Subject: Waiter robot for restaurants, 300 a year

Hello,

We supply and install equipment for restaurant chains. Our clients can't find enough floor staff, and want a robot that brings food from the kitchen to the tables. Guests should take it for a friendly waitress, between 1,300 and 1,650 mm tall, with a face that shows across a dim room. We expect to sell 300 a year, and aim at a build cost of 4,000 euros each, with tooling spread over the first two years.

It carries our two stainless trays, 475 x 345 mm, one 50 mm deep and one 20 mm, with 5 kg on each. Seated guests help themselves, so the rims should lie between 600 and 1,150 mm above the floor. The trays lift off for washing. You may add to their undersides. A guest must be able to send the robot back.

Aisles are tight: at most 600 mm wide and 850 mm long, and it must turn on the spot inside a 1.1 m circle. Empty, it may weigh 60 kg, as two people lift it into a van.

It follows 50 mm magnetic floor tape and reads 125 kHz cards laid along it. We need 0.8 m/s on the level, and 1:12 doorway ramps with a full load. If power is lost it must hold on such a ramp. An emergency stop must halt it within 0.5 m on the level, even if one contact or relay has failed. Staff must then be able to wheel it away by hand.

One charge covers an 8-hour shift at an average of 55 W. The system is 24 V, and recharging must take less than 8 hours. Expect spills, daily wiping and damp kitchen air. Our fitters change wheels and batteries on site, without taking the figure apart.

Regards

## Design

## What a full load on a doorway ramp asks

I plan for 52 kg empty, so 62 kg laden, or 608 N. A 1:12 ramp pulls back with 608 x 0.083 = 50 N. Rolling drag, taken as 4 %, adds 24 N. The drives must therefore push 75 N, and the brakes must hold 50 N.

The trays reach well forward of the body. Turning space, tipping and the strength of the arms all follow from that.

## Choices that settle the layout

| Question | Chosen | Alternative, and why it loses |
|---|---|---|
| Where to drive | Two wheels amidships, four castors | Wheels at the rear castors' line, 161 mm back: the tray's corner sweeps a 1.25 m circle, over the 1.1 m allowed |
| Wheel mounting | Sprung swing arms | Rigid axles: at the foot of a ramp the wheels hang 7.4 mm clear |
| Motors | Staggered, with a spur pair | In line with the axles: two 186 mm motors need 372 mm, and there are 248 mm between the gear cases |
| Tray support | Steel cores inside the arms | A column from the base: it would stand in front of the dress and spoil the figure |
| Batteries | Two LiFePO4, 3.2 kg each | Lead-acid of 35 Ah, 10.5 kg each: 52 + 14.6 = 67 kg, over the limit |
| Body shells | Rotationally moulded | Injection moulded: the core couldn't leave the torso through its narrower foot, and large steel moulds don't suit 300 a year |

With the wheels amidships, the tray's corner sweeps a radius of 479 mm.

## Keeping two driven wheels on the floor

Trailing castors touch the floor 172 mm ahead of the axle and 184 mm behind it. At a ramp's crest or foot the wheel must move 172 x 184 / 356 / 12 = 7.4 mm. The arms allow 7.5 mm up and 8.8 mm down.

Each gear case is also the swing arm, pivoted 85 mm ahead of its axle. The spring is compressed by 38 mm at 0.79 N/mm, which is 30 N. It acts 180 mm from the pivot, so the wheel feels 30 x 180 / 85 = 64 N. With the unit's own weight that makes about 100 N a wheel.

The gear motor gives 1.6 N m at 230 rpm. Gears of 34 and 52 teeth turn this into 150 rpm and, with 3 % lost, 2.37 N m.

| At the floor, both wheels | Available | Needed |
|---|---|---|
| Speed | 0.98 m/s | 0.8 m/s |
| Continuous push | 2 x 2.37 / 0.0625 = 76 N | 75 N |
| Peak push, 3.8 N m a wheel | 122 N | 75 N |
| Brakes | 2 x 1.6 x 52/34 / 0.0625 = 78 N | 50 N |

Two 6001 bearings, one in each gear case and one in its cover, carry the wheel, so its weight stays off the gear head. If half the laden robot rests on one wheel, the 12 mm axle sees 304 N x 25 mm = 7.6 N m, or 45 MPa.

## Holding trays at arm's length

Rack and trays weigh about 7 kg, an estimate. With 10 kg of food, 315 mm ahead of the shoulders, they bend the arms by 17 x 9.81 x 0.315 = 53 N m. Each 20 x 20 x 2 mm core takes half, at 36 MPa. The 40 x 40 x 2 mm mast takes it all, at 15 MPa. The outer shells carry none of it.

The rims lie at 1,005 and 702 mm. Pins under the trays drop into 10 mm holes, so a tray is found and lifted off without looking.

## A dress that swells in damp air

Nylon suits rotational moulding, but it swells by up to 0.7 %. The skirt's hem screws lie up to 281 mm from the middle, so they move 2.0 mm. Each sits on a steel bush that slides 2.5 mm either way in a radial slot. Hatch and screen float on foam seals. The torso hangs from the mast and laps over the skirt with 6 mm to spare, which also sheds spills.

## Processes at 300 a year

| Pieces | Material | Process, and what it asks |
|---|---|---|
| Skirt, torso, head | PA6 | Rotational moulding: even 4 mm walls, openings cut later |
| Arm halves, face, hatch, base cover | ABS | Thermoforming: draft, one-sided tools |
| Nose guard | ABS | Injection moulding, drawn forward |
| Visor; hat | Acrylic; felt | Formed hot |
| Rack | Stainless 304 | Laser-cut, welded, polished |
| Base plate, decks, panels | Steel S235 | Laser-cut, some bent, zinc-plated |
| Mast, arm cores | Steel S235 | Sawn or bent tube, welded, painted |
| Gear cases, covers, pivot lugs | Aluminium 6061-T6 | Milled, with bearing seats and eyes cut true |
| Axles, gears, pins | Steel C45 | Turned; teeth cut, axle seats ground |
| Posts, bushes | Steel S235 | Turned, zinc-plated |
| Circuit boards | FR4 | Etched and placed |

The cost aim decides against stamping dies and large injection moulds. Motors with brakes, wheels, castors, batteries, sensors and screen are bought. The trays are the customer's own, with four pins welded under each.

## Tape, stop and wiring

A 160 mm magnetic sensor rides about 23 mm above the floor behind the nose, with the card reader behind it. Four ultrasonic heads look out of the hem. Two light beams cross the rack, and a touch key on its right side sends the robot home. The eyes are 246 red LEDs behind a smoked visor.

The stop button has two contacts. One drops the drive relay; the other opens the line that enables the motors and lifts the brakes. Either alone stops the robot. A hand release feeds the brakes ahead of the main fuse and switch.

The drives' power leads stay inside the skirt. Seven cables climb the mast in one loom. One runs straight to the screen; the other six unplug on the mast behind it.

## Building and servicing it

The base plate gets castors, drive units, wheels, batteries and electronics, then the mast. The skirt comes down over the mast and the base cover goes on from below. Torso, arms, screen, head and rack follow.

A wheel slides off its axle and drops through an opening in plate and cover, with the robot raised at least 105 mm. The batteries come out through the rear hatch, once its four screws and two wing nuts are off.

## Check against the brief

- **Height, width, length:** met: 1,492 mm, within 1,300 to 1,650; 541 of 600 and 761 of 850 mm.
- **Turning circle:** met, 0.96 m of 1.1 m.
- **Empty mass:** 52 kg by estimate, against 60; to be weighed.
- **Trays, load, rim heights, washing:** met; rims within 600 to 1,150 mm. With 5 kg on each tray, the arm cores see 36 MPa and yield at 235; the shoulder welds have still to be worked out for jolts.
- **Sending it back:** met by the touch key. The beams see a dish only on the lower tray; above, they see just the tray.
- **Speed:** met, 0.98 m/s against 0.8.
- **1:12 ramp:** not shown. The push exceeds the need by 1 N continuously, on a guessed drag that has to be measured. Only 0.1 mm of wheel travel is left at the crest, so the arms need more. To be tested.
- **Holding without power:** the brakes give 78 N against 50 N. Facing downhill the tyres need a friction of 50 / (200 - 28) = 0.3. To be tested on wet tiles; if they slip, the springs must be stiffer.
- **Stopping:** 62 x 0.8² / (2 x 78) = 0.25 m if the tyres grip. Full braking needs a friction of 0.5, so a greasy floor lengthens it. The brakes' closing time has to be added, and the whole kept under 0.5 m. To be tested.
- **One failed contact or relay:** met for the stop button and the drive relay. Missed for the release button: stuck closed, it keeps the brakes lifted, and drag alone takes 62 x 0.8² / (2 x 24) = 0.83 m. It needs a second contact in series.
- **Wheeling by hand:** the brakes lift while the release is held; the push it then takes has to be measured. With flat batteries, the charger must be plugged in, so the release needs a reserve battery.
- **Shift:** met: 55 x 8 = 440 Wh of 768 Wh.
- **24 V system and recharge:** met: the charger gives 5 A, which takes 17.2 / 5 = 3.4 h after a shift and 30 / 5 = 6 h from empty, against 8 h, where 3 A would take 10 h. The charge fuse is of 6 A, within the socket's 7 A.
- **Tape and cards:** sensors fitted; to be tested on site.
- **Site service:** met: the 220 x 316 mm hatch opening passes the 181 x 167 mm batteries, and the wheels drop out below.
- **Spills and damp:** laps, seals and slots provided; to be tested. The bare steel pivot pins and springs need a coating.
- **Face and likeness:** to be tested with guests.
- **Volume:** met by the processes above: six robots a week, where a rotational mould yields several shells a day.
- **Cost:** not costed. One-sided tools, laser-cut sheet and bought drives serve it. Parts, labour and tooling have to be priced against 4,000 euros.

The narrow base has a price. By estimate, about 67 N sideways at the shoulder overturns the empty robot, and 41 N lifts two castors. In an emergency stop, brakes and drag reach 102 N, and the rear castors lift at about 112 N. The drives' peak is beyond that, so the controller ramps their force and lets the speed change by at most 0.5 m/s², which takes 62 x 0.5 = 31 N on the level. Stopped hard in reverse when empty, the robot lifts its front castors at about 89 N, so there it may rock. The castors must therefore stand further out, under a broader base plate, cover and skirt within the 600 mm allowed. How far has to be worked out from a leaning guest's push and from hard stops both ways, then proved by tipping tests; the swing arms will need more travel for it, and the motors may need more push. The hem sensors sit only 127 mm up, and may miss a table's edge. More ultrasonic heads must look forward and to both sides from the rack at table height, as its corners swing out in a turn; their number and reach have to be tested on table tops and seated dummies. At 0.5 m/s² an ordinary stop takes 0.8² / (2 x 0.5) = 0.64 m, so all heads that look forward, those in the hem too, must see further than that beyond the trays.

## Easily toppled, blind at table height, and a stop that one stuck contact defeats

Firm footing, sight at table height and a stop that withstands a stuck release button are all missed: the model below still has the old stance, sensors and single release contact. They hold up its release: until all three are mended and proved, the robot stays away from guests.

design.py (build123d, millimetres) builds the pieces and their assembly, and ends with product, the parts list, where each made piece names the folder of its shop programs. Its other words: bodies: what moves as one, the first standing still; joins: how the copies of a body hold; joints: a tree, each at 0 in the pose drawn; loose: taken away before the rest moves; stops: copies that meet at the end of a range; couples: gears, screws, belts and cables; rolls: how it runs on the floor; springs: their two ends; cables: drawn only; order: each copy with the way it comes from, and how far; show: about six seconds of the product at work; along: threaded on before the wire is fixed; in_place: wound, tied or threaded where it sits; carries: the load of its use; yearly: how many are made in a year; spec: the ratings, loads, sizes and flows of such a product; drives: what moves each axis; tools: tool points with their payload. Part 1 of 4:

FILE: design.py
"""Tape-guided waitress robot with a two-tier tray rack. It faces -y; its left hand is at +x."""

import functools
import math

from build123d import *


def polar(radius, angle):
    return radius * math.cos(math.radians(angle)), radius * math.sin(math.radians(angle))


def corners(x, y):
    return [(-x, -y), (x, -y), (x, y), (-x, y)]


def round_base(radius, front, rear):
    """Four points at these angles round the centres of the base's half circles: front left, front right, rear left, rear right."""
    return [(s * x, end * (BASE_RUN + y)) for end, (x, y) in ((-1, polar(radius, front)), (1, polar(radius, rear))) for s in SIDES]


LOW, HIGH = (Align.CENTER, Align.CENTER, Align.MIN), (Align.CENTER, Align.CENTER, Align.MAX)
OVER = Rot(180, 0, 0)  # turns a piece upside down
SIDES = (1, -1)  # left, right
CLEAR = {3: 3.4, 4: 4.5, 5: 5.5, 6: 6.6, 8: 9}  # clearance holes
PILOT = 2.8  # for a 3.5 tapping screw
PITCH = {3: 0.5, 4: 0.7, 5: 0.8, 6: 1, 8: 1.25}
NUT_HOLE, NUT_HEAD = 7, 1  # M5 blind rivet nut: its hole, and the head that stands between the pieces
SMALL_NUT_HOLE, SMALL_NUT_HEAD = 5, 0.8  # the same for M3
CLINCH = {3: (4.2, 6.3, 1.5), 4: (5.4, 7.9, 2), 6: (8.7, 11, 4)}  # self-clinching nuts: hole, body and height

# ---------------------------------------------------------------- chassis
CASTOR_D, CASTOR_H, CASTOR_TRAIL, CASTOR_PITCH = 50, 70, 23, 48
CASTOR_R, CASTOR_WAY = 193, 68  # one castor in each corner, as far out as it can swivel inside the base cover; skirt and cover are notched round its plate
CASTOR_FRONT, CASTOR_REAR = 46, 33  # degrees round the base: the front pair stands further from the axle, as the laden trays overhang it
CASTOR_HOLES = corners(CASTOR_PITCH / 2, CASTOR_PITCH / 2)
PLATE_T = 4
PLATE_TOP = CASTOR_H + PLATE_T
BASE_R, BASE_RUN, OPEN_R = 246, 56, 216  # the base is two half circles, their centres BASE_RUN from the axle
RIM_R, RIM_ANGLES, RIM_SLOT, RIM_WASHER = (BASE_R + OPEN_R) / 2, (10, 60), (14, 9.5), (15, 5.3, 2)  # the slots point to the middle: they centre the skirt and let it swell by 0.7 %
BUSH_HEAD, BUSH_SPIGOT, BUSH_BORE = (20, 2), 9, 5.3  # of the steel bushes that take the pull of the screws in the nylon shells
HEM_RUBBER, HEM_SQUEEZE = (15, BUSH_SPIGOT, 2), 0.4  # the bush's flange slides on the plate; a rubber washer holds the base cover up
RIM_SCREWS = [point for angle in RIM_ANGLES for point in round_base(RIM_R, angle, angle)]
POST_D, LOWER_POST, UPPER_POST, POST_THREAD, POST_STUD, POST_RELIEF = 16, 240, 100, 18, 14, (6.2, 3)
TOMMY_HOLE = 5  # across each post, for the bar that holds or turns it
POST_X, POST_YS = 104, (-125, 115)
POSTS = [(s * POST_X, y) for y in POST_YS for s in SIDES]
DECK_W, DECK_FRONT, DECK_BACK, DECK_T, TOP_DECK_T, DECK_FLANGE = 262, -140, 175, 2, 3, 25
DECK_Z = PLATE_TOP + LOWER_POST
DECK_TOP = DECK_Z + DECK_T
TOP_DECK_TOP = DECK_TOP + UPPER_POST + TOP_DECK_T
GROMMET_HOLE = 30
PLATE_WAY, DECK_WAYS, TOP_WAY = (45, -155), [(-s * 35, 52) for s in SIDES], (0, -24)  # the top one lies over the potted converter
BATTERY, BATTERY_Y, TRAY_T, TRAY_LIP, TRAY_TAB = (181, 77, 167), 158, 1.5, 18, 56  # 12.8 V 30 Ah LiFePO4 block
BUMPER, BATTERY_PADS, BATTERY_PLAY = (16, 5), corners(72, 24), 0.8  # rubber pads under batteries and trays, and the room on each side
BATTERY_Z = PLATE_TOP + TRAY_T + BUMPER[1]
BATTERY_TOP = BATTERY_Z + BATTERY[2]
TIE_RODS, TIE_ROD_L, TIE_ROD_Z, BAR = [(s * 101, BATTERY_Y) for s in SIDES], 200, CASTOR_H - 7, (218, 25, 4)
BATTERY_PLUG, BATTERY_PLUG_Y, BATTERY_WINDOW = (30, 28, 14), -12, (110, 120, 15)  # a plug on each battery; the window in the plate saves weight
READER, READER_Y, READER_PITCH, READER_DROP = (80, 56, 16), -98, 66, 20

# ---------------------------------------------------------------- drive units
# A unit's own x runs along the robot, y up and z outward from the motor's face; its origin lies on the axle.
WHEEL_D, WHEEL_W, WHEEL_TREAD, TRACK = 125, 30, 12, 360
MODULE, PINION_TEETH, GEAR_TEETH, FACE_W, BACKLASH = 1.5, 34, 52, 10, 0.15
MOTOR_ANGLE = 58
MOTOR_D, MOTOR_GEAR, MOTOR_CAN, MOTOR_BRAKE, MOTOR_ENCODER, MOTOR_BOSS, MOTOR_PCD, MOTOR_SHAFT_L = 56, 50, 92, 26, 18, 32, 44, 32
MOTOR_L = MOTOR_GEAR + MOTOR_CAN + MOTOR_BRAKE + MOTOR_ENCODER
MOTOR_FLAT, MOTOR_RPM, MOTOR_TORQUE, BRAKE_TORQUE = 5, 230, 1.6, 1.6  # torques at the gear head's shaft
SEAT_D, GEAR_SEAT_D, SLIP_D, HOUSING_D = 12.005, 12.01, 11.98, 28.01  # k5 in the bearings, m5 in the gear, f7 in the wheel and the pinion, H7 round the bearings
SHAFT_D, KEY, KEY_DEEP, KEYWAY_TO = 12, 4, 2.5, 7.8  # keys to DIN 6885
BEARING_D, BEARING_W, BEARING_RELIEF, BEARING_RACES = 28, 8, 23, (17.1, 17.7)  # 6001
CASE_T, CASE_FLOOR, COVER_T, COVER_SEAT, HUB_POCKET = 23, 10, 14, 12.2, (30, 11)
GEAR_POCKET, PINION_POCKET, CASE_WALL, MOTOR_SINK, COVER_SINK = 84, 58, 4.5, (10, 5.5), (8, 4.5)
GEAR_Z, GEAR_HUB, PINION_HUB, SET_SCREW_Z = CASE_FLOOR + 0.5, 16, (26, 10), 15.5
OUTER_BEARING_Z, WHEEL_Z, COLLAR_D, AXLE_END, AXLE_THREAD = 27, 41, 16, 70.5, 11
KEYS = [(GEAR_Z + FACE_W / 2, 8), (WHEEL_Z + WHEEL_W / 2, 20)]  # middle and length
COVER_SCREWS, DOWELS, LUG_R = [(-40, -30), (50, 10), (60, 81), (-7, 52)], [(49, -9), (-41, 38)], 6
COVER_THREAD, DOWEL_D, DOWEL_DEEP, DOWEL_SLIP, LEAD_IN = 12, 4, 8, 4.03, 0.5
PIVOT_AHEAD, PIVOT_DROP, PIVOT_R, PIVOT_D, BUSH_D, BUSH_FLANGE, END_PLAY = 85, 15, 12, 10, 12, 1, 0.1  # both wheels trail their pivots
TAIL_END, TAIL_LOW, TAIL_TOP, SPRING_AT, TAIL_SLOT = 110, 36, 48, 95, (20, 8)  # behind the axle
ARM_ROOT_R, CASE_FILLET = 18, 6
DROOP, BUMP = 5.9, 5.1  # degrees: the wheel drops 8.8 and rises 7.5, where the foot or the crest of a 1:12 ramp takes 7.4
SPRING_D, SPRING_WIRE, SPRING_COILS, SPRING_FREE, SPRING_FITTED = 22, 1.6, 10, 86, 48  # with the arm's weight about 100 N on each wheel; two thirds of the robot's weight stay on the castors
CAP_D, CAP_T, CAP_SPIGOT, BUMP_GAP, BUFFER = 25, 3, 15.5, 17, (20, 6.4, 5)
LUG_W, LUG_H, LUG_YS, LUG_THROAT, LUG_RADII = 45, 35, (-36, 12), -16, (3, 6.5)  # a fork, measured from its eyes
LUG_SCREWS, LUG_DOWELS, LUG_THREAD, LUG_LEAD_IN, LUG_DOWEL_HOLE = [(s * 7.5, -26) for s in SIDES], [(s * 17, -26) for s in SIDES], 14, 1, 4.1
PIN_HEAD, PIN_TAIL, PIN_PLAY, CLIP_GROOVE = (14, 3), 4, 0.5, (8, 1.05)
WHEEL_WASHER = (20, 3)
UNIT_X, AXLE_Z = TRACK / 2 - WHEEL_W / 2 - WHEEL_Z, WHEEL_D / 2
LUG_SLOT, LUG_EYE = CASE_T + 2 * (BUSH_FLANGE + END_PLAY), CASTOR_H - AXLE_Z + PIVOT_DROP
PIN_GRIP = LUG_W + PIN_PLAY
WHEEL_WAY = (227, 70)  # room in plate, skirt and base cover for a wheel to slide off its axle and drop out
WINDOW_FRONT = -PIVOT_AHEAD - PIVOT_R - 3
WINDOW = [(122, WINDOW_FRONT), (149, WINDOW_FRONT), (149, -WHEEL_WAY[1]), (WHEEL_WAY[0], -WHEEL_WAY[1]), WHEEL_WAY, (122, WHEEL_WAY[1])]  # in the bottom plate

# ---------------------------------------------------------------- electrics on the middle deck
BOARD_T, STANDOFF = 1.6, 8
BOARD_Z = DECK_TOP + STANDOFF
MAIN_BOARD, MAIN_AT, MAIN_HOLES = (150, 90), (0, -85), corners(70, 40)
DRIVER_BOARD, DRIVERS_AT, DRIVER_HOLES = (76, 64), [(-s * 85, -3) for s in SIDES], corners(33, 27)  # each over the end of its motor
MODULE_BOARD, VOICE_AT, RADIO_AT, MODULE_HOLES = (48, 34), (88, 55), (-88, 55), [(-20, 0), (20, 0)]
CONVERTER, CONVERTER_AT, CONVERTER_PITCH = (58, 40, 22), (0, -5), 68
PANEL_Y, PANEL_W, PANEL_H, PANEL_FOOT, PANEL_T, PANEL_MID, PANEL_HOLES = 127, 200, 92, 32, 2, 48, [(-60, 20), (60, 20)]
SPEAKER_X, SPEAKER_CUT, SPEAKER_PITCH = 70, 48, 42
RAIL_L, RAIL_PITCH, RAIL_H = 86, 50, 7.5  # top-hat rail 35 x 7.5, EN 60715
DEVICE, DEVICE_NOSE, DEVICE_PITCH, END_CLAMP = (17.5, 80, 68), (45, 18), 17.6, (5, 50, 35)
RAIL_WAY, CLAMP_OUT, PANEL_TAB = (92, PANEL_Y + 2), 28, 52  # width and front of the notch in both decks: the leads go straight into the devices' end faces, so far from the panel
DEVICES = {name: (1.5 - k) * DEVICE_PITCH for k, name in enumerate(("charge fuse", "fuse", "relay", "terminal"))}  # x on the rail
MAIN_PLUGS = {"supply": (-56, 37), "left driver": (-37, 37), "right driver": (52, 37), "left encoder": (-19, 37), "right encoder": (32, 37), "charger": (-4, 37), "release": (13, 37), "voice": (68, 18), "radio": (-68, 18), "relay": (68, 1), "stop": (68, -17),
              "guide": (52, -37), "reader": (34, -37), "sonar": (16, -37), "screen": (-2, -37), "left rack": (-22, -37), "right rack": (-46, -37), "eyes": (-68, -16)}
DRIVER_PLUGS = {"supply": (16, 25), "motor": (-6, -25), "signal": (-15.75, 25)}
POWER_PLUG, POWER_PLUG_AT = (36, 40, 16), (80, 150)  # on the top deck, for the leads of main switch and charging socket

# ---------------------------------------------------------------- outer shape
# Rows of an upright shell: height, half width, front, back, widest line, fullness in front, fullness behind (2 is an ellipse).
BODY_Y = 55  # axis of waist, neck and mast, behind the wheels' axle
HEM_Z, WAIST_Z, NECK_Z, HEAD_Z, CROWN_Z = PLATE_TOP + BUSH_HEAD[1] + NUT_HEAD, 880, 1221, 1230, 1486  # the scarf hides the gap at the neck
SKIRT_TOP = WAIST_Z + 20  # the torso hangs on the mast and laps over the skirt with 6 to spare all round: it sheds spills, and the shells are free to swell
SKIRT = [
    (HEM_Z, 260, -314, 312, -30, 2.25, 2.2),
    (90, 267, -321, 320, -30, 2.25, 2.2),
    (125, 270, -324, 324, -28, 2.25, 2.2),
    (190, 268, -314, 322, -20, 2.25, 2.2),
    (300, 256, -277, 308, -4, 2.2, 2.2),
    (420, 237, -221, 283, 12, 2.2, 2.2),
    (560, 205, -139, 242, 32, 2.25, 2.2),
    (700, 162, -67, 195, 46, 2.3, 2.2),
    (800, 133, -45, 165, 52, 2.3, 2.2),
    (WAIST_Z, 115, -31, 141, BODY_Y, 2.3, 2.3),
    (SKIRT_TOP, 112, -29, 139, BODY_Y, 2.3, 2.3),
]
TORSO = [
    (WAIST_Z, 128, -44, 154, BODY_Y, 2.3, 2.3),
    (930, 136, -49, 156, BODY_Y, 2.6, 2.6),
    (990, 157, -68, 162, BODY_Y, 3.2, 3.2),
    (1043, 167, -85, 167, BODY_Y, 3.7, 3.5),
    (1088, 173, -78, 168, BODY_Y, 3.6, 3.6),
    (1137, 176, -48, 166, BODY_Y, 3.5, 3.6),
    (1175, 173, -24, 154, BODY_Y, 3.2, 3.3),
    (1196, 156, -12, 136, BODY_Y, 2.8, 2.8),
    (1206, 112, -4, 122, BODY_Y, 2.3, 2.3),
    (1213, 71, 0, 116, 57, 2, 2),
    (NECK_Z, 60, 2, 114, 58, 2, 2),
]
HEAD = [
    (HEAD_Z, 60, 0, 114, 57, 2, 2),
    (1239, 61, -5, 115, 57, 2, 2),
    (1252, 69, -27, 119, 54, 2.2, 2),
    (1276, 85, -47, 131, 52, 2.4, 2),
    (1311, 100, -57, 150, 54, 2.6, 2.1),
    (1361, 104, -59, 162, 58, 2.7, 2.1),
    (1401, 99, -50, 160, 60, 2.5, 2.1),
    (1436, 83, -31, 145, 60, 2.2, 2.1),
    (1464, 57, -3, 119, 59, 2, 2),
    (1480, 31, 25, 91, 58, 2, 2),
    (CROWN_Z, 12, 46, 70, 58, 2, 2),
]
# Rows of the arm, about its parting plane: y and z of the back line, y and z of the front line, thickness outward and inward, fullness.
ARM_X, ARM_YAW = 216, 3  # parting plane at the shoulder, and its turn toward the hands
ARM_DRAFT = math.tan(math.radians(2.5))  # each arm is two formed halves, with a seam and draft
ARM = [
    (68, 1212, 42, 1212, 8, 14, 2),
    (88, 1203, 22, 1203, 26, 43, 2),
    (104, 1180, 6, 1180, 38, 60, 2.2),
    (110, 1137, 0, 1137, 43, 64, 2.4),
    (107, 1088, 3, 1088, 44, 54, 2.4),
    (103, 1040, 7, 1040, 43, 37, 2.2),
    (99, 960, 11, 960, 41, 33, 2.3),
    (100, 875, 12, 922, 42, 34, 2.3),
    (99, 815, 5, 904, 47, 38, 2.3),
    (74, 785, -7, 896, 46, 40, 2.2),
    (25, 783, -24, 896, 42, 40, 2.2),
    (-50, 809, -76, 907, 35, 38, 2.3),
    (-130, 846, -148, 924, 28, 37, 2.4),
    (-195, 881, -204, 939, 26, 38, 2.7),
    (-250, 898, -252, 942, 26, 43, 2.9),
    (-300, 907, -300, 942, 26, 42, 2.9),
    (-328, 917, -328, 940, 21, 34, 2.6),
    (-338, 925, -338, 935, 11, 18, 2.2),
]
# Rows of the hat: height, half width, front, back, tilt, and how far the turned-up brim rises at the sides and dips in front.
HAT_Z, HAT_TILT, HAT_PAD, FELT = 1411, 12, 4, 2
HAT = [
    (HAT_Z, 103, -40, 166, HAT_TILT, 0),
    (1436, 98, -35, 160, 9, 2),
    (1460, 89, -27, 152, 4, 8),
    (1469, 83, -20, 145, 2, 11),
    (1471, 74, -12, 136, 1, 10),
    (1472, 64, -4, 125, 0, 5),
    (1479, 49, 10, 108, 0, 1),
    (1489, 29, 29, 88, 0, 0),
    (CROWN_Z + HAT_PAD + FELT, 12, 46, 70, 0, 0),
]
SCARF = [  # rows as for the hat: three folds round the neck
    (1201, 72, -25, 130, -5, 0),
    (1207, 78, -28, 134, -6, 0),
    (1214, 73, -22, 128, -6, 0),
    (1221, 76, -24, 130, -7, 0),
    (1227, 70, -18, 125, -7, 0),
    (1233, 72, -18, 126, -6, 0),
    (1239, 66, -11, 121, -6, 0),
]

# ---------------------------------------------------------------- mast and arm cores
FOOT, FOOT_BOLTS = (230, 104, 6), corners(POST_X, 40)  # bolted beside the deck's flanges
MAST, TUBE_WALL, TUBE_R, MAST_CAP = 40, 2, 3, (46, 46, 5)
MAST_VENT = 8  # in the foot: lets the hot air out of the capped tube while it is welded
SHOULDER_Z, SHOULDER_BAR, SHOULDER_L, SHOULDER_BOLTS = 1135, 25, 160, (22, 44, 66)
MAST_Z = TOP_DECK_TOP + FOOT[2]
MAST_L = SHOULDER_Z - SHOULDER_BAR / 2 - MAST_CAP[2] - MAST_Z
MAST_Y = BODY_Y - 0.5  # the shoulder pins lie against the rear wall of the shoulder bar
NECK_D, NECK_L, NECK_FOOT = 25, 110, SHOULDER_Z + SHOULDER_BAR / 2
NECK_PLATE, TORSO_SCREWS, TORSO_WAYS = (96, 5), corners(20, 33), (32, 20)  # the torso's top is screwed to the plate; holes for neck tube and cable
CORE, CORE_R, CORE_X, CORE_TOP, ELBOW_Z, FOREARM_RISE, HAND_Z, CORE_TIP = 20, 60, -12, 1150, 815, 22, 925, -307
HAND_BOLTS, HAND_POST, HAND_POST_HOLE = (-250, -295), 30, 12  # each post passes the core's upper wall and is screwed to the lower one
HAND_POST_Z = HAND_Z - CORE / 2 + TUBE_WALL
HAND_HOLES, HAND_SPACER, HAND_PAD = (15, 14), (10, 6.4, 15), (14, 20, 4)  # the spacers bring the screws' heads out under the hands
RIB_T, RIB_W, RIB_END, RIB_GLUE = 10, 8, -170, 0.1  # a rib backs each arm's seam, over the shoulder and on to the wrist
LOOM_Y, LOOM_R, LOOM_TIES, TIE = -MAST / 2 - 9, 5.5, (600, 750, 900), (4.8, 1.3)  # the loom lies in front of the mast
LOOM_PLUG, ARM_PLUG_Z, HEAD_PLUG_Z, SONAR_PLUG, GUIDE_PLUG = (16, 28, 8), 1060, 1070, (116, 156), (0, -195)
PIN_START, PIN_HOLE, PIN_LEAD_IN = 8, 29, 0.8
FLANGE_D, FLANGE_T, FLANGE_PCD, ARM_WAY = 62, 4, 44, 9
FLANGE_SCREWS, FLANGE_WAY = [polar(FLANGE_PCD / 2, a) for a in (90, 210, 330)], polar(FLANGE_PCD / 2, 270)
COLLAR_FLANGE, COLLAR_HUB, COLLAR_BORE, COLLAR_SCREW_Z, COLLAR_PCD, NECK_WAY = (84, 4), (39, 34), 25.2, 15, 62, 12
COLLAR_SCREWS, COLLAR_WAY = [polar(COLLAR_PCD / 2, a) for a in range(45, 360, 90)], polar(COLLAR_PCD / 2, 270)
COLLAR_Z = HEAD_Z - NUT_HEAD - COLLAR_FLANGE[1]
COLLAR_SEAT, COLLAR_LIP = NECK_FOOT + NECK_L - COLLAR_Z, 20  # the collar stands on the tube's end

SKIRT_WALL, TORSO_WALL, HEAD_WALL, ARM_WALL, FACE_WALL, COVER_WALL, HATCH_WALL = 4, 4, 4, 2.5, 2.5, 2.5, 3
ARM_GLUE, FACE_GLUE, ARM_GAP = 0.15, 0.1, 3  # glue lines, and the gap at each shoulder
WALL_STOCK = 0.15  # formed and painted walls come out so much thicker under a screw's head
SONAR_XS, SONAR_Z, SONAR_HOLE = (-147, -51, 51, 147), 127, 22
WAIST_WAY, TORSO_FOOT = (176, 110), (242, 184)  # openings in the skirt's top and the torso's foot
HATCH_Z, HATCH_WAY, HATCH, HATCH_SCREWS = 262, (220, 316, 25), (284, 360), corners(124, 125)
SEAL, SEAL_GAP = (6, 2), 1.3  # foam tape under hatch and screen, squeezed by a third
PANEL_BUSH_L, FLOAT_HOLE = 3.4, 12.5  # hatch and screen float under the bushes' flanges, 1.75 each way, while the shells swell
GRILLE_HOLE, GRILLE = 6, [(0, 0), *(polar(10 * ring, 60 * k / ring) for ring in (1, 2, 3) for k in range(6 * ring))]
PAD_X, PAD_HOLE, BACK_Y = 168, 66, 156
BACK_WINDOW = (154, 110, 8)  # behind the screen, to reach the shoulder screws and the loom's plugs
SCREEN_GLASS = (156, 90, 2)  # 7 inch
SCREEN, SCREEN_EAR, SCREEN_Z, SCREEN_SCREWS, BUTTON_X, BUTTON_Z = (202, 136, 22), (25, 3), 1092, corners(88, 55), 50, 992
BASE_LOW, BASE_DRAFT, BASE_FRONT, BASE_EDGE = 20, 3, -274, 6
SOCKET_X, SOCKET_Z, SOCKET_D, SOCKET_GRIP = 25, 475, 16, SKIRT_WALL + 0.3  # charging socket and main switch, in the skirt's curved back above the hatch
NOSE_W, NOSE_OUT, NOSE_H, NOSE_DROP, NOSE_SLOT, NOSE_WALL, NOSE_DRAFT, NOSE_SCREWS, NOSE_MARK = 224, 66, 42, 52, 176, 3, (1, 3), [(s * 97, -34) for s in SIDES], (26, 13)
GUIDE, GUIDE_DROP, GUIDE_PITCH = (160, 26, 20), 33, 110
GUIDE_WINDOW, GUIDE_WINDOW_D, GUIDE_WINDOW_Y = (46, 12), 25, BASE_FRONT - 7
SEAM_Y, SEAM_Z, SEAM_TILT = -14, 1246, 10
EYES_UP, FACE_WINDOW, MOUTH_UP, MOUTH_D, MOUTH_DEEP = 120, (164, 100, 24), 36, 6, 1.3
VISOR_LOW, VISOR_TOP, VISOR_BACK, CHIN_TOP, VISOR_GAP, VISOR_T = 63, 180, -22, 65, 0.2, 2
FACE_PROUD, FACE_GAP = 0.8, SMALL_NUT_HEAD  # the face stands clear of the head, and is as large as the head swells to
CARRIER_H, CARRIER_EDGE, CARRIER_WELL, CARRIER_DRAFT, SPACER_WAY = 12, 3.3, (165, 101, 24.5), 5, 9  # the eye board lies in the well
FACE_SCREWS, FACE_HOLE, FACE_WASHER = corners(55, 30), 4.5, (9, 3.2, 0.8)  # wide holes for the head's swelling
EYE_BOARD, EYE_HOLES, EYE_HOLE, EYE_SPACER, EYE_WAY = (162, 98, 23), corners(30, 43), 4, 8, 25  # the board passes the face's window
EYE_BOARD_Z = SMALL_NUT_HEAD + EYE_SPACER
EYE_X, DOT_PITCH = 47, 5
EYE = [  # the left eye as a guest sees it, nose side first
    "     ####  ",
    "    ###### ",
    "   ########",
    "  ##  #####",
    " ###  #####",
    "####  #####",
    "####  #####",
    "####  #####",
    "####  #####",
    " ##########",
    " ##########",
    "  #########",
    "  ######## ",
    "   ####### ",
    "   ######  ",
    "    ####   ",
]
HAT_CORDS = [*[[(s * x, z) for x, z in ((20, 1453), (38, 1458), (56, 1462), (72, 1464), (84, 1463))] for s in SIDES], [(12, 1443), (21, 1439), (30, 1435)]]  # x and z
BADGE_Z, BADGE_T, BADGE_LOOPS = 1451, 1, [(0, 0), (17, 0), (8.5, 5.5), (0, 10), (-8.5, 5.5), (-17, 0), (-8.5, -5.5), (0, -10), (8.5, -5.5)]
KNOT, KNOT_EARS = (78, 5, 1228), [((38, 9, 16), 12), ((0, -19, -26), 11), ((-32, -17, 19), 11), ((-26, 28, -4), 12)]  # ears: reach from the knot, and half width
SCARF_TIP, SCARF_TIP_T = [(-66, 42), (-95, 24), (-90, -1), (-62, -16), (-22, -13), (-30, 10)], 2.5  # the corner that lies on the chest, seen from above

# ---------------------------------------------------------------- rack
RACK_T, RACK_Z, RACK_X, RACK_Y, SPLAY = 3, 674, 250, -240, 2
SIDE_LOW, SIDE_HIGH, SIDE_H = (-170, 145), (-70, 90), 276  # the side frame's ends, from its middle bar
SIDE_BAR, SIDE_MID_BAR, SIDE_CROSS, SIDE_TOP_BAR = 22, 34, 116, 40
BOX, BOX_UP, DUCT, SKIN_T = (120, 96, 26), 274, (36, 203, 21), 1
DUCT_UP = BOX_UP - (BOX[1] + DUCT[1]) / 2
BOX_POSTS, DUCT_POSTS = [(-46, 14), (46, 14)], [(0, SIDE_CROSS + 42 * k - DUCT_UP) for k in range(3)]
SIDE_HOLE, SIDE_HOLE_PITCH, SIDE_HOLE_UPS, SIDE_SLOT = 4, 27, (78, 106, 134), (27, 6, 52)  # rows of small holes in the bars; the slot's length, width and height
BARRIER_UPS, RACK_WAY, RACK_WAY_D, BOX_WAY_D = (310, 31), (32, 250), 9, 8
TOUCH_WINDOW, TOUCH_AT = (32, 12), (4, 17)
TRAY, TRAY_R, TRAY_RIM, TRAY_SHEET, DEEP_TRAY, FLAT_TRAY, UPPER_Y, LOWER_Y = (475, 345), 32, 9, 0.6, 50, 20, -260, -254
SHELF_Z, SHELF_SLOT = HAND_POST_Z + HAND_POST, (13, 7.5)
SHELF_FRONT, SHELF_BACK, SHELF_END = -390, -110, 212
UPPER_BUMPERS, LOWER_BUMPERS = [(s * 200, y) for s in SIDES for y in (SHELF_FRONT + 9, SHELF_BACK - 9)], [(x, LOWER_Y + y) for x, y in corners(205, 140)]
TRAY_PIN, TRAY_PIN_HOLE = (5, 12), 10  # pins under each tray drop into holes in its shelf, wide enough to be found blind
UPPER_PINS, LOWER_PINS = [(x, UPPER_Y + y) for x, y in corners(190, 100)], [(x, LOWER_Y + y) for x, y in corners(175, 138)]

# ---------------------------------------------------------------- helpers


def even(rows, count):
    """So many rows at even steps, on curves that pass through the given rows and never overshoot them."""
    steps = [math.dist(a[:4], b[:4]) ** 0.7 for a, b in zip(rows, rows[1:])]
    rates = [[(v - u) / h for u, v in zip(a, b)] for a, b, h in zip(rows, rows[1:], steps)]
    slopes = [rates[0], *([2 * p * q / (p + q) if p * q > 0 else 0 for p, q in zip(a, b)] for a, b in zip(rates, rates[1:])), rates[-1]]
    out = []
    for i in range(count):
        s, k = i * sum(steps) / (count - 1), 0
        while k < len(steps) - 1 and s > steps[k]:
            s, k = s - steps[k], k + 1
        t, h = s / steps[k], steps[k]
        out.append([(1 + 2 * t) * (1 - t) ** 2 * a + t * (1 - t) ** 2 * h * p + t * t * (3 - 2 * t) * b + t * t * (t - 1) * h * q for a, b, p, q in zip(rows[k], rows[k + 1], slopes[k], slopes[k + 1])])
    return out


def oval(front, back, count=32):
    """Points round a unit oval, with its fullness in front (-y) and behind."""
    for k in range(count):
        c, s = math.cos(math.tau * k / count), math.sin(math.tau * k / count)
        n = back if s > 0 else front
        r = (abs(c) ** n + abs(s) ** n) ** (-1 / n)
        yield r * c, r * s


def upright(rows, count):
    return [[Vector(half * c, mid + s * (back - mid if s > 0 else mid - front), z) for c, s in oval(n, m)] for z, half, front, back, mid, n, m in even(rows, count)]


def arm_rings():
    rings = []
    for ya, za, yb, zb, out, inward, n in even(ARM, 44):
        middle, half = Vector(0, (ya + yb) / 2 - BODY_Y, (za + zb) / 2), Vector(0, yb - ya, zb - za) / 2
        section = [(c * (out if c > 0 else inward), s) for c, s in oval(n, n, 24)]
        rings.append([middle + Vector(x, 0) + s * (half - half.normalized() * abs(x) * ARM_DRAFT) for x, s in section])
    return rings


def tilted(rows, count):
    return [[Vector(half * c, (back + front + s * (back - front)) / 2, z - s * (back - front) / 2 * math.tan(math.radians(tilt)) + rise * (1 - 1.6 * max(-s, 0) ** 4)) for c, s in oval(2.15, 2.15)] for z, half, front, back, tilt, rise in even(rows, count)]


def inset(rings, wall):
    """The rings moved square to their skin, inward by wall or outward if it is negative; the first and the last stay flat."""
    out, n, last = [], len(rings[0]), len(rings) - 1
    for i, ring in enumerate(rings):
        before, after = rings[max(i - 1, 0)], rings[min(i + 1, last)]
        points = [p - (ring[(k + 1) % n] - ring[k - 1]).cross(after[k] - before[k]).normalized() * wall for k, p in enumerate(ring)]
        if i in (0, last):
            across = (ring[0] - ring[n // 2]).cross(ring[n // 4] - ring[3 * n // 4]).normalized()
            middle = sum(points, Vector()) / n
            points = [p - across * (p - middle).dot(across) for p in points]
        out.append(points)
    return out


def skin(rings, wall=0):
    """A smooth solid, lofted through rings of points."""
    return Solid.make_loft([Wire([Edge.make_spline(ring, periodic=True, parameters=list(range(len(ring) + 1)))]) for ring in inset(rings, wall)])


def half_skin(rings, side, wall=0, past=0, legs=0):
    """The half of that solid on one side of x = 0; its rim may reach past that plane, and go on straight for legs."""
    wires, n = [], len(rings[0])
    for ring in inset(rings, wall):
        points = (2 * ring)[(2 + side) * n // 4 :][: n // 2 + 1]
        lean = (points[-1] - points[0]).normalized() * ARM_DRAFT
        ways = [(lean + Vector(side, 0)) * abs(points[1].X), (lean - Vector(side, 0)) * abs(points[-2].X)]
        ends = [Vector(-side * past, p.Y, p.Z) for p in (points[0], points[-1])]
        feet = [end + ((end - other).normalized() / 20 - Vector(side, 0, 0)) * legs for end, other in (ends[::-1], ends)] if legs else []
        wires.append(Wire([Edge.make_spline([ends[0], *points[1:-1], ends[1]], ways, parameters=list(range(len(points))), scale=False), *Wire.make_polygon([ends[1], *feet, ends[0]], False).edges()]))
    return Solid.make_loft(wires)


def seen_from(place, rings):
    """The rings in the coordinates of a piece that stands at place."""
    plane = Plane(place)
    return [[plane.to_local_coords(p) for p in ring] for ring in rings]


def seat(solid, start, way):
    """Where a line from start first meets the solid: a place on its skin, with z outward."""
    point, normal = min(solid.find_intersection_points(Axis(start, way)), key=lambda hit: (hit[0] - Vector(start)).length)
    return facing(point, normal)


def facing(point, way):
    return Location(Plane(point, z_dir=way))


def beyond(place):
    """All that lies on the +z side of a place."""
    return place * Pos(-1500, -1500, 0) * Solid.make_box(3000, 3000, 400)


def belt(circles):
    """The face inside a band drawn tight round circles (x, y, radius), which are listed anticlockwise."""
    runs = []
    for (x, y, r), (u, v, s) in zip(circles, circles[1:] + circles[:1]):
        a = math.atan2(v - y, u - x) - math.acos((r - s) / math.hypot(u - x, v - y))
        runs.append((Vector(x + r * math.cos(a), y + r * math.sin(a)), Vector(u + s * math.cos(a), v + s * math.sin(a))))
    edges = []
    for (a, b), (c, _) in zip(runs, runs[1:] + runs[:1]):
        edges += [Edge.make_line(a, b), Edge.make_tangent_arc(b, b - a, c)]
    return Face(Wire(edges))


def drill(holes, depth=9):
    """Holes (place, diameter) through the wall of the shell that is being built."""
    for place, d in holes:
        with Locations(place):
            Cylinder(d / 2, 2 * depth, mode=Mode.SUBTRACT)


def bore(points, d):
    """Holes along z through the piece that is being built."""
    with Locations(*points):
        Cylinder(d / 2, 500, mode=Mode.SUBTRACT)


SKIRT_RINGS, TORSO_RINGS, HEAD_RINGS, ARM_RINGS = upright(SKIRT, 30), upright(TORSO, 36), upright(HEAD, 30), arm_rings()

# ---------------------------------------------------------------- places
MOTOR_AT = polar(MODULE * (PINION_TEETH + GEAR_TEETH) / 2, MOTOR_ANGLE)
MOTOR_SCREWS = [(MOTOR_AT[0] + x, MOTOR_AT[1] + y) for x, y in (polar(MOTOR_PCD / 2, a) for a in range(45, 360, 90))]
TURNS = [Rot(0, 0, 0), Rot(0, 0, 180)]  # the right gear train is the left one turned round, so the motors lie staggered
UNITS = [turn * Location(Plane((UNIT_X, 0, AXLE_Z), (0, 1, 0), (1, 0, 0))) for turn in TURNS]
AXLES = [unit * Rot(0, 0, MOTOR_ANGLE) for unit in UNITS]
ROTORS = [unit * Pos(MOTOR_AT) * Rot(0, 0, MOTOR_ANGLE + 180 / PINION_TEETH) for unit in UNITS]
PIVOTS = [(-s * PIVOT_AHEAD, -PIVOT_DROP) for s in SIDES]  # in each unit's coordinates
SPRING_SEATS = [Pos(s * (UNIT_X + CASE_T / 2), SPRING_AT, AXLE_Z + TAIL_TOP) for s in SIDES]
LUGS = [Pos(s * (UNIT_X + CASE_T / 2), -PIVOT_AHEAD, CASTOR_H) for s in SIDES]
CASTORS = [Pos(x, y, CASTOR_H) * Rot(0, 0, -90) for x, y in round_base(CASTOR_R, CASTOR_FRONT, CASTOR_REAR)]
CASTOR_PLATES = [castor * Rot(0, 0, angle) for castor, angle in zip(CASTORS, (-CASTOR_FRONT, CASTOR_FRONT, CASTOR_REAR, -CASTOR_REAR))]  # square to the rim
RIM_SLOTS = [Pos(x, y) * Rot(0, 0, math.degrees(math.atan2(y, x))) for x, y in RIM_SCREWS]
BOARD_POSTS = [(x + u, y + v) for places, holes in (([MAIN_AT], MAIN_HOLES), (DRIVERS_AT, DRIVER_HOLES), ([VOICE_AT, RADIO_AT], MODULE_HOLES)) for x, y in places for u, v in holes]
PANEL = Location(Plane((0, PANEL_Y, DECK_TOP + PANEL_MID), (-1, 0, 0), (0, 1, 0)))  # the rear panel's face
MAST_PLUGS = {  # the mast's face, aside from its middle, height
    "left rack": (1, 0, 0, ARM_PLUG_Z), "right rack": (-1, 0, 0, ARM_PLUG_Z), "eyes": (0, -1, 0, HEAD_PLUG_Z), "stop": (0, 1, -8.5, ARM_PLUG_Z), "buttons": (0, 1, 8.5, ARM_PLUG_Z),
}
LOOM_PLUGS = {
    **{name: Location(Plane((x * MAST / 2, MAST_Y + y * MAST / 2, z), (-y, x, 0), (x, y, 0))) * Pos(aside, 0) for name, (x, y, aside, z) in MAST_PLUGS.items()},
    "sonar": Pos(*SONAR_PLUG, DECK_TOP), "guide": Pos(*GUIDE_PLUG, CASTOR_H) * OVER,
}
FACET = Pos(0, BASE_FRONT, CASTOR_H) * Rot(90 - BASE_DRAFT, 0, 0)  # the base cover's flat front
BACK = Location(Plane((0, BACK_Y, 0), (-1, 0, 0), (0, 1, 0)))  # the torso's flat back
SCREEN_NUTS = [BACK * Pos(x, SCREEN_Z + y) for x, y in SCREEN_SCREWS]
STOP, BUTTON, RELEASE = [BACK * Pos(k * BUTTON_X, BUTTON_Z) for k in (-1, 0, 1)]
PADS = [Location(Plane((s * PAD_X, BODY_Y, SHOULDER_Z), (0, s, 0), (s, 0, 0))) for s in SIDES]
TORSO_FLATS = [*[pad * Pos(0, 0, -ARM_GAP) for pad in PADS], BACK]
ARMS = [Pos(s * ARM_X, BODY_Y, 0) * Rot(0, 0, -s * ARM_YAW) for s in SIDES]
HAND_POINTS = [arm * Pos(s * CORE_X, y - BODY_Y, 0) for arm, s in zip(ARMS, SIDES) for y in HAND_BOLTS]
PIN_END = ARM_X + (CORE_X - CORE / 2) / math.cos(math.radians(ARM_YAW))
SEAM = Pos(0, SEAM_Y, SEAM_Z) * Rot(90 - SEAM_TILT, 0, 0)  # between head and face
EYES = SEAM * Pos(0, EYES_UP)
HAT_PLACE = Pos(0, (HAT[0][2] + HAT[0][3]) / 2, HAT_Z) * Rot(-HAT_TILT, 0, 0)
FACE_RINGS, HAT_RINGS = seen_from(SEAM, HEAD_RINGS), seen_from(HAT_PLACE, tilted(HAT, 26))
RACK_SIDES = [Pos(s * RACK_X, RACK_Y, RACK_Z) * Rot(0, -s * SPLAY, 0) * Location(Plane((0, 0, 0), (0, s, 0), (s, 0, 0))) for s in SIDES]  # outer faces
FRAMES = [RACK_SIDES[0] * Pos(0, 0, -RACK_T), RACK_SIDES[1] * Rot(0, 180, 0)]
BOXES = [side * Pos(0, BOX_UP, BOX[2]) * Rot(0, 180, 0) for side in RACK_SIDES]
DUCTS = [side * Pos(0, DUCT_UP, DUCT[2]) * Rot(0, 180, 0) for side in RACK_SIDES]
TOUCH_FACE = Location(Plane((-BOX[0] / 2 + SKIN_T, *TOUCH_AT), (0, 1, 0), (-1, 0, 0)))  # inside the right box's front
BOX_SEATS = [side * Pos(x, BOX_UP + y) for side in RACK_SIDES for x, y in BOX_POSTS]
BOX_WAY = facing((0, -BOX[1] / 2, 16), (0, 1, 0))  # for the lower barrier's lead
DUCT_SEATS = [side * Pos(x, DUCT_UP + y) for side in RACK_SIDES for x, y in DUCT_POSTS]

# ---------------------------------------------------------------- shells


@functools.cache
def skirt_body():
    return skin(SKIRT_RINGS)


@functools.cache
def sonar_seats():
    return [seat(skirt_body(), (x, -500, SONAR_Z), (0, 1, 0)) for x in SONAR_XS]


@functools.cache
def hatch_seats():
    return [seat(skirt_body(), (x, 500, HATCH_Z + z), (0, -1, 0)) for x, z in HATCH_SCREWS]


@functools.cache
def socket_seats():
    """For the charging socket and the main switch."""
    return [seat(skirt_body(), (-s * SOCKET_X, 500, SOCKET_Z), (0, -1, 0)) for s in SIDES]


def base_outline(radius):
    return SlotCenterToCenter(2 * BASE_RUN, 2 * radius, rotation=90)


def rim_opening():
    with BuildSketch() as opening:
        base_outline(OPEN_R)
        RectangleRounded(2 * WHEEL_WAY[0], 2 * WHEEL_WAY[1], 5)
        with Locations(*[Pos(0, 0, -CASTOR_H) * plate for plate in CASTOR_PLATES]):
            RectangleRounded(CASTOR_WAY, CASTOR_WAY, 5)
    return opening.sketch


def skirt_holes():
    return [
        *[(place, SONAR_HOLE) for place in sonar_seats()],
        *[(place, NUT_HOLE) for place in hatch_seats()],
        *[(place, SOCKET_D + 0.5) for place in socket_seats()],
        *[(Pos(x, y, HEM_Z) * OVER, NUT_HOLE) for x, y in RIM_SCREWS],
    ]


def room(rings, wall, *flats):
    """The hollow of a closed shell with a flat foot and top, and further flats at the given places."""
    ends = [Pos(0, 0, rings[0][0].Z) * OVER, Pos(0, 0, rings[-1][0].Z)]
    return skin(rings, wall).cut(*[beyond(flat * Pos(0, 0, -wall)) for flat in (*ends[: 1 + (rings is not HEAD_RINGS)], *flats)])


def make_skirt():
    hollow = room(SKIRT_RINGS, SKIRT_WALL)
    hollow = hollow.fillet(2.5, hollow.faces().sort_by(Axis.Z)[-1].edges())
    opening = rim_opening()
    with BuildPart() as skirt:
        add(skirt_body())
        add(hollow, mode=Mode.SUBTRACT)
        with BuildSketch(Plane.XY.offset(HEM_Z)):
            add(opening)
        with BuildSketch(Plane.XY.offset(SKIRT_TOP)):
            with Locations((0, BODY_Y)):
                SlotOverall(*WAIST_WAY)
        extrude(amount=2 * SKIRT_WALL, both=True, mode=Mode.SUBTRACT)
        with BuildSketch(Plane.XZ):  # service opening
            with Locations((0, HATCH_Z)):
                RectangleRounded(*HATCH_WAY)
        extrude(amount=-400, mode=Mode.SUBTRACT)
        drill(skirt_holes(), 7)
    return skirt.part


def hatch_holes():
    vents = [(s * SPEAKER_X + x, DECK_TOP + PANEL_MID + z) for s in SIDES for x, z in GRILLE]
    seats = [*[(place, FLOAT_HOLE) for place in hatch_seats()], *[(seat(skirt_body(), (x, 500, z), (0, -1, 0)), GRILLE_HOLE) for x, z in vents]]
    return [(place * Pos(0, 0, SEAL_GAP + HATCH_WALL), d) for place, d in seats]


def make_hatch():
    with BuildPart() as hatch:
        add(skin(SKIRT_RINGS, -SEAL_GAP - HATCH_WALL))
        with Locations((0, 300, HATCH_Z)):
            Box(HATCH[0], 300, HATCH[1], mode=Mode.INTERSECT)
        add(skin(SKIRT_RINGS, -SEAL_GAP), mode=Mode.SUBTRACT)
        drill(hatch_holes(), 6)
    return hatch.part


def seal_outline(wide, high, corner):
    """Foam tape round an opening of that size."""
    with BuildSketch() as outline:
        RectangleRounded(wide + 2 * (SEAL[0] + 1), high + 2 * (SEAL[0] + 1), corner + SEAL[0] + 1)
        RectangleRounded(wide + 2, high + 2, corner + 1, mode=Mode.SUBTRACT)
    return outline.sketch


def make_hatch_seal():
    outline = seal_outline(*HATCH_WAY)
    with BuildPart() as seal:
        extrude(Pos(0, 0, HATCH_Z) * (Plane.XZ * outline), -400)
        add(skin(SKIRT_RINGS, -SEAL[1]), mode=Mode.INTERSECT)
        add(skirt_body(), mode=Mode.SUBTRACT)
    return seal.part


def make_screen_seal():
    outline = seal_outline(*BACK_WINDOW)
    with BuildPart() as seal:
        extrude(outline, SEAL[1])
    return seal.part


def torso_body():
    return skin(TORSO_RINGS).cut(*[beyond(flat) for flat in TORSO_FLATS])


def torso_holes():
    top = Pos(0, BODY_Y, NECK_Z)
    return [
        (top, TORSO_WAYS[0]),
        (top * Pos(COLLAR_WAY), TORSO_WAYS[1]),
        *[(top * Pos(point), 6) for point in TORSO_SCREWS],
        *[(pad, PAD_HOLE) for pad in TORSO_FLATS[:2]],
        *[(place, NUT_HOLE) for place in SCREEN_NUTS],
        *[(place, 22.3) for place in (STOP, BUTTON, RELEASE)],
    ]


def torso_room():
    hollow = room(TORSO_RINGS, TORSO_WALL, *TORSO_FLATS)
    return hollow.fillet(2.5, hollow.faces().sort_by(Axis.Z)[0].edges())


def make_torso():
    body, hollow = torso_body(), torso_room()
    with BuildPart() as torso:
        add(body)
        add(hollow, mode=Mode.SUBTRACT)
        with BuildSketch(Plane.XY.offset(WAIST_Z)):
            with Locations((0, BODY_Y)):
                SlotOverall(*TORSO_FOOT)
        with BuildSketch(BACK * Pos(0, SCREEN_Z)):
            RectangleRounded(*BACK_WINDOW)
        extrude(amount=2 * TORSO_WALL, both=True, mode=Mode.SUBTRACT)
        drill(torso_holes(), 6)
    return torso.part


@functools.cache
def head_body():
    return skin(HEAD_RINGS).cut(beyond(SEAM))

def head_holes():
    neck = Pos(0, BODY_Y, HEAD_Z)
    return [
        (neck * OVER, COLLAR_HUB[0] + 1),
        (neck * Pos(COLLAR_WAY) * OVER, NECK_WAY + 4),
        *[(neck * Pos(point) * OVER, NUT_HOLE) for point in COLLAR_SCREWS],
        (facing(seat(head_body(), (0, 300, COLLAR_Z + COLLAR_SCREW_Z), (0, -1, 0)).position, (0, 1, 0)), 8),  # key hole under the scarf
        (EYES, EYE_WAY),
        *[(EYES * Pos(point), SMALL_NUT_HOLE) for point in (*EYE_HOLES, *FACE_SCREWS)],
    ]


def make_head():
    with BuildPart() as head:
        add(head_body())
        add(room(HEAD_RINGS, HEAD_WALL, SEAM), mode=Mode.SUBTRACT)
        drill(head_holes(), 6)
    return head.part


def face_skin(inward=0):
    return skin(FACE_RINGS, inward - FACE_PROUD)


def mouth_line():
    """The axis of the groove that is the mouth."""
    return seat(face_skin(), (0, MOUTH_UP, 200), (0, 0, -1)) * Pos(0, 0, MOUTH_D / 2 - MOUTH_DEEP)


def face_band(low, top, inward, wall, back=FACE_GAP):
    """A band of the face between two heights along the seam, from back on forward."""
    with BuildPart() as band:
        add(face_skin(inward))
        with Locations((0, (low + top) / 2, back)):
            Box(300, top - low, 150, align=LOW, mode=Mode.INTERSECT)
        add(face_skin(inward + wall), mode=Mode.SUBTRACT)
    return band.part


def make_chin():
    band = face_band(-10, CHIN_TOP, 0, FACE_WALL)
    with BuildPart() as chin:
        add(band)
        with Locations(mouth_line().position):
            Cylinder(MOUTH_D / 2, 80, rotation=(0, 90, 0), mode=Mode.SUBTRACT)
    return chin.part


def make_eye_frame():
    """Carries the visor and keeps stray light from the eyes."""
    band = face_band(CHIN_TOP + 0.2, 300, 0, FACE_WALL)
    with BuildPart() as frame:
        add(band)
        with BuildSketch(Plane.XY.offset(-1)):
            with Locations((0, EYES_UP)):
                RectangleRounded(*FACE_WINDOW)
        extrude(amount=100, mode=Mode.SUBTRACT)
    return frame.part


def carrier_body(wall, low):
    """The face carrier's front, or with wall its back, from its top down to low."""
    wide, high, corner = CARRIER_WELL
    top, floor = FACE_GAP + CARRIER_H - wall, FACE_GAP + FACE_WALL - wall
    with BuildPart() as body:
        add(face_skin(FACE_WALL + FACE_GLUE + wall))
        with Locations((0, EYES_UP, low)):
            Box(300, 300, top - low, align=LOW, mode=Mode.INTERSECT)
        for z in (floor, top + 1):
            more = wall + (z - FACE_GAP - FACE_WALL) * math.tan(math.radians(CARRIER_DRAFT))
            with BuildSketch(Plane.XY.offset(z)):
                with Locations((0, EYES_UP)):
                    RectangleRounded(wide + 2 * more, high + 2 * more, corner + more)
        loft(ruled=True, mode=Mode.SUBTRACT)
        _, bottom, rim = body.faces().filter_by(Plane.XY).sort_by(Axis.Z)
        fillet(rim.edges(), CARRIER_EDGE - wall)
        fillet(bottom.edges(), CARRIER_EDGE - FACE_WALL + wall)
    return body.part


def carrier_holes():
    floor = Pos(0, EYES_UP, FACE_GAP + FACE_WALL)
    return [(floor, EYE_WAY), *[(floor * Pos(point), d) for points, d in ((FACE_SCREWS, FACE_HOLE), (EYE_HOLES, SPACER_WAY)) for point in points]]


def make_face_carrier():
    """Chin and eye frame are glued over its rim; the floor of its well is screwed to the head."""
    front, back = carrier_body(0, FACE_GAP), carrier_body(FACE_WALL, -5)
    with BuildPart() as carrier:
        add(front)
        add(back, mode=Mode.SUBTRACT)
        drill(carrier_holes(), 3)
    return carrier.part


def make_visor():
    return face_band(VISOR_LOW, VISOR_TOP, -VISOR_GAP - VISOR_T, VISOR_T, VISOR_BACK)


ARM_PAD = ARMS[0].inverse() * PADS[0] * Rot(0, 180, 0)  # the flat at the shoulder, in the left arm's coordinates


@functools.cache
def arm_body(inner, wall=0, legs=0):
    """One half of the left arm, or with wall the hollow in it."""
    half = half_skin(ARM_RINGS, -1 if inner else 1, wall, wall / 5 - ARM_GLUE / 2, legs)
    return half.cut(ARM_PAD * Pos(0, 0, -wall) * Solid.make_cylinder(150, 50)) if inner else half


def hand_seat(y, up):
    """The point on the left hand's top (1) or underside (-1), in line with the core."""
    return seat(arm_body(True), (CORE_X, y - BODY_Y, HAND_Z + up * 35), (0, 0, -up)).position


def arm_holes(inner):
    """The holes in the left arm's inner or outer half."""
    if not inner:
        return [(facing(seat(arm_body(False), (100, RACK_Y - RACK_WAY[0] - BODY_Y, HAND_Z), (-1, 0, 0)).position, (1, 0, 0)), RACK_WAY_D)]
    hand = [(facing(hand_seat(y, up), (0, 0, up)), d) for y in HAND_BOLTS for up, d in zip(SIDES, HAND_HOLES)]
    return [*hand, (ARM_PAD, PIN_HOLE), (ARM_PAD * Pos(FLANGE_WAY), ARM_WAY), *[(ARM_PAD * Pos(point), CLEAR[4]) for point in FLANGE_SCREWS]]


@functools.cache
def arm_half(inner, right):
    with BuildPart() as half:
        if right:
            mirror(arm_half(inner, False), about=Plane.YZ)
        else:
            add(arm_body(inner))
            add(arm_body(inner, ARM_WALL), mode=Mode.SUBTRACT)
            drill(arm_holes(inner), 7)
    return half.part


def make_left_outer_arm():
    return arm_half(False, False)


def make_left_inner_arm():
    return arm_half(True, False)


def make_right_outer_arm():
    return arm_half(False, True)


def make_right_inner_arm():
    return arm_half(True, True)


def seam_spokes():
    """Points just inside the arm's seam, each with its way out: up the back, over the shoulder and down the front."""
    ends = [(ring[3 * len(ring) // 4], ring[len(ring) // 4]) for ring in ARM_RINGS]
    ends = [(back, front) for back, front in ends if back.Z < CORE_TOP + 30 and back.Y + BODY_Y > RIB_END]
    backs, fronts = ([((back + front) / 2, (back - front) * s / 2) for back, front in ends] for s in SIDES)
    shoulder = [(backs[0][0], Vector(0, *polar(backs[0][1].length, angle))) for angle in range(15, 180, 15)]
    spokes = [(middle + spoke * 0.6, spoke) for middle, spoke in (*backs[::-1], *shoulder, *fronts)]
    return [spokes[0], *[spoke for (a, u), (b, v) in zip(spokes, spokes[1:]) for spoke in (((a + b) / 2, u + v), (b, v))]]


def rib_outline(more=0):
    """The rib, or so much wider on each side, with the arm's y and z as its x and y."""
    outer, inner = [], []
    for start, spoke in seam_spokes():
        walls = [seat(arm_body(s < 0, ARM_WALL), start + Vector(s * RIB_T / 2, 0), spoke).position for s in SIDES]
        wall = min((Vector(p.Y, p.Z) for p in walls), key=lambda p: (p - Vector(start.Y, start.Z)).length)
        inward = -Vector(spoke.Y, spoke.Z).normalized()
        outer.append(wall + inward * (RIB_GLUE - more))
        inner.append(wall + inward * (RIB_GLUE + RIB_W + more))
    with BuildSketch() as outline:
        with BuildLine():
            for points in (outer, inner):
                for a, b, c in zip(points[::2], points[1::2], points[2::2]):
                    if (b - a).cross((c - a).normalized()).length > 0.1:
                        ThreePointArc(a, b, c)
                    else:
                        Line(a, c)
            for k in (0, -1):
                Line(outer[k], inner[k])
        make_face()
    return outline.sketch


def make_seam_rib():
    """Locates the arm's halves and laps their joint."""
    outline = rib_outline()
    with BuildPart() as rib:
        extrude(outline, RIB_T, dir=(0, 0, 1))
    return rib.part


def tub(wall, low):
    """The base cover's outside, or with wall its inside, from the bottom plate down to low."""
    lean = math.radians(BASE_DRAFT)
    with BuildPart() as body:
        for z in (CASTOR_H - wall, low):
            with BuildSketch(Plane.XY.offset(z)):
                base_outline(BASE_R + (CASTOR_H - z) * math.tan(lean) - wall / math.cos(lean))
        loft(ruled=True)
        add(beyond(FACET * Pos(0, 0, -wall)), mode=Mode.SUBTRACT)
        fillet(body.faces().sort_by(Axis.Z)[-1].edges(), BASE_EDGE - wall)
    return body.part


def cover_holes():
    return [
        *[(FACET * Pos(s * GUIDE_PITCH / 2, -GUIDE_DROP), CLEAR[3]) for s in SIDES],
        *[(FACET * Pos(point), 4) for point in NOSE_SCREWS],
    ]


def cover_opening():
    rim = rim_opening()
    with BuildSketch() as opening:
        add(rim)
        with Locations((0, BASE_FRONT + 22)):
            Rectangle(600, 100, align=(Align.CENTER, Align.MAX), mode=Mode.SUBTRACT)
        fillet(opening.vertices().group_by(Axis.Y)[0], 20)
    return opening.sketch


def make_base_cover():
    outside, inside, opening = tub(0, BASE_LOW), tub(COVER_WALL, BASE_LOW - 5), cover_opening()
    with BuildPart() as cover:
        add(outside)
        add(inside, mode=Mode.SUBTRACT)
        extrude(opening, 100, mode=Mode.SUBTRACT)
        with BuildSketch(Plane.XY.offset(CASTOR_H)):
            with Locations(*RIM_SLOTS):
                SlotOverall(*RIM_SLOT)
        extrude(amount=-COVER_WALL, mode=Mode.SUBTRACT)
        with BuildSketch(Plane.XY.offset(CASTOR_H - GUIDE_DROP)):  # window for the guide sensor's lamps
            with Locations((0, GUIDE_WINDOW_Y)):
                SlotOverall(GUIDE_WINDOW[0], GUIDE_WINDOW_D)
        extrude(amount=GUIDE_WINDOW[1] / 2, both=True, mode=Mode.SUBTRACT)
        drill(cover_holes(), 5)
    return cover.part


def nose_body(wall):
    """The nose's outside, or with wall its inside; it is drawn from the mould toward -y."""
    half, lean = NOSE_W / 2 - wall, math.tan(math.radians(NOSE_DRAFT[0]))
    with BuildPart() as body:
        with BuildSketch():
            with BuildLine():
                ThreePointArc((6 * lean - half, wall / 2 - 6), (0, wall - NOSE_OUT), (half - 6 * lean, wall / 2 - 6))
                Polyline((half - 6 * lean, wall / 2 - 6), (half, 0), (-half, 0), (6 * lean - half, wall / 2 - 6))
            make_face()
        extrude(amount=NOSE_H)
        add([beyond(Pos(0, 0, NOSE_H - wall) * Rot(NOSE_DRAFT[1], 0, 0)), beyond(Pos(0, 0, wall) * Rot(180 - NOSE_DRAFT[0], 0, 0))], mode=Mode.SUBTRACT)
    return body.part


def make_nose():
    """The guard in front of the guide sensor: its back lies on y = 0, its floor on z = 0."""
    outside, inside = nose_body(0), nose_body(NOSE_WALL)
    bosses = [facing((x, 0, NOSE_DROP + z), (0, -1, 0)) for x, z in NOSE_SCREWS]
    with BuildPart() as nose:
        add(outside)
        fillet(nose.edges().filter_by(GeomType.ELLIPSE), 1.5)
        add(inside, mode=Mode.SUBTRACT)
        add(Pos(0, 0, NOSE_H / 2) * inside & Solid.make_wedge(NOSE_SLOT, NOSE_OUT, 2 * NOSE_H, 3, 0, NOSE_SLOT - 3, 2 * NOSE_H, Plane((NOSE_SLOT / 2, 0, 0), (-1, 0, 0))), mode=Mode.SUBTRACT)
        add([boss * Solid.make_cone(3.5, 3.9, NOSE_OUT / 2) & nose_body(NOSE_WALL / 2) for boss in bosses])
        add([boss * Solid.make_cone(PILOT / 2 + 0.1, PILOT / 2 - 0.1, 18.5) for boss in bosses], mode=Mode.SUBTRACT)
        with BuildSketch(Plane.XZ.offset(NOSE_OUT - 1)):  # sunk field over the strip
            with Locations((0, 11)):
                RectangleRounded(*NOSE_MARK, 1)
        extrude(amount=2, mode=Mode.SUBTRACT)
    return nose.part


def make_hat():
    with BuildPart() as hat:
        add(skin(HAT_RINGS))
        split(bisect_by=Plane.XY.offset(1))
        add(skin(HAT_RINGS, FELT), mode=Mode.SUBTRACT)
    return hat.part


@functools.cache
def hat_body():
    return HAT_PLACE * skin(HAT_RINGS)


def hat_seat(x, z):
    return seat(hat_body(), (x, -200, z), (0, 1, 0))


def badge_seat():
    """Upright on the hat's front."""
    front = hat_seat(0, BADGE_Z)
    return Location(Plane(front.position, (1, 0, 0), Plane(front).z_dir))


def make_badge():
    """A gilt knot of nine loops."""
    with BuildPart() as badge:
        with BuildSketch():
            Polygon(*BADGE_LOOPS[1:], align=None)
            with Locations(*BADGE_LOOPS):
                Circle(5.8)
                Circle(1.6, mode=Mode.SUBTRACT)
        extrude(amount=BADGE_T)
    return badge.part


def make_scarf():
    """A neckerchief as it lies when it is tied."""
    with BuildPart() as scarf:
        with BuildSketch(Plane.XY.offset(NECK_Z)):
            with BuildLine():
                Spline(*SCARF_TIP, periodic=True)
            make_face()
        extrude(amount=50, dir=(0, 0, -1))
        add(skin(TORSO_RINGS, -SCARF_TIP_T), mode=Mode.INTERSECT)
        add(skin(tilted(SCARF, 19)))
        with Locations(KNOT):
            Sphere(13)
        for reach, half in KNOT_EARS:
            ear, long = Plane(KNOT, z_dir=reach), Vector(reach).length
            for part, width in ((0, 0.4), (0.35, 0.85), (0.65, 1), (1, 0.15)):
                with BuildSketch(ear.offset(part * long)):
                    Ellipse(half * width, half * width * 0.55)
            loft()
        add([skin(TORSO_RINGS), skin(HEAD_RINGS)], mode=Mode.SUBTRACT)
        with Locations((0, BODY_Y, NECK_Z - 1)):
            Cylinder(NECK_PLATE[0] / 2 + 4, HEAD_Z - NECK_Z + 2, align=LOW, mode=Mode.SUBTRACT)
    return scarf.solids().sort_by(SortBy.VOLUME)[-1]


# ---------------------------------------------------------------- sheet metal: each piece lies on z = 0, its flanges stand up


def fold(place, length, height, t):
    """A flange that stands up from the piece being built, bent to an inner radius of one thickness. Its outer face is x = 0 of place, and the flat ends at x = -2 t."""
    with BuildLine(mode=Mode.PRIVATE) as section:
        RadiusArc((-2 * t, 0), (0, 2 * t), -2 * t)
        Polyline((0, 2 * t), (0, height), (-t, height), (-t, 2 * t))
        RadiusArc((-t, 2 * t), (-2 * t, t), t)
        Line((-2 * t, t), (-2 * t, 0))
    extrude(place * Rot(90, 0, 0) * Face(section.wire()), length / 2, both=True)


def flat(point):
    return point.X, point.Y


def spots(places, points):
    return [flat((place * Pos(point)).position) for place in places for point in points]


CASTOR_NUTS, GUIDE_BOLTS = spots(CASTOR_PLATES, CASTOR_HOLES), [flat(spring.position) for spring in SPRING_SEATS]
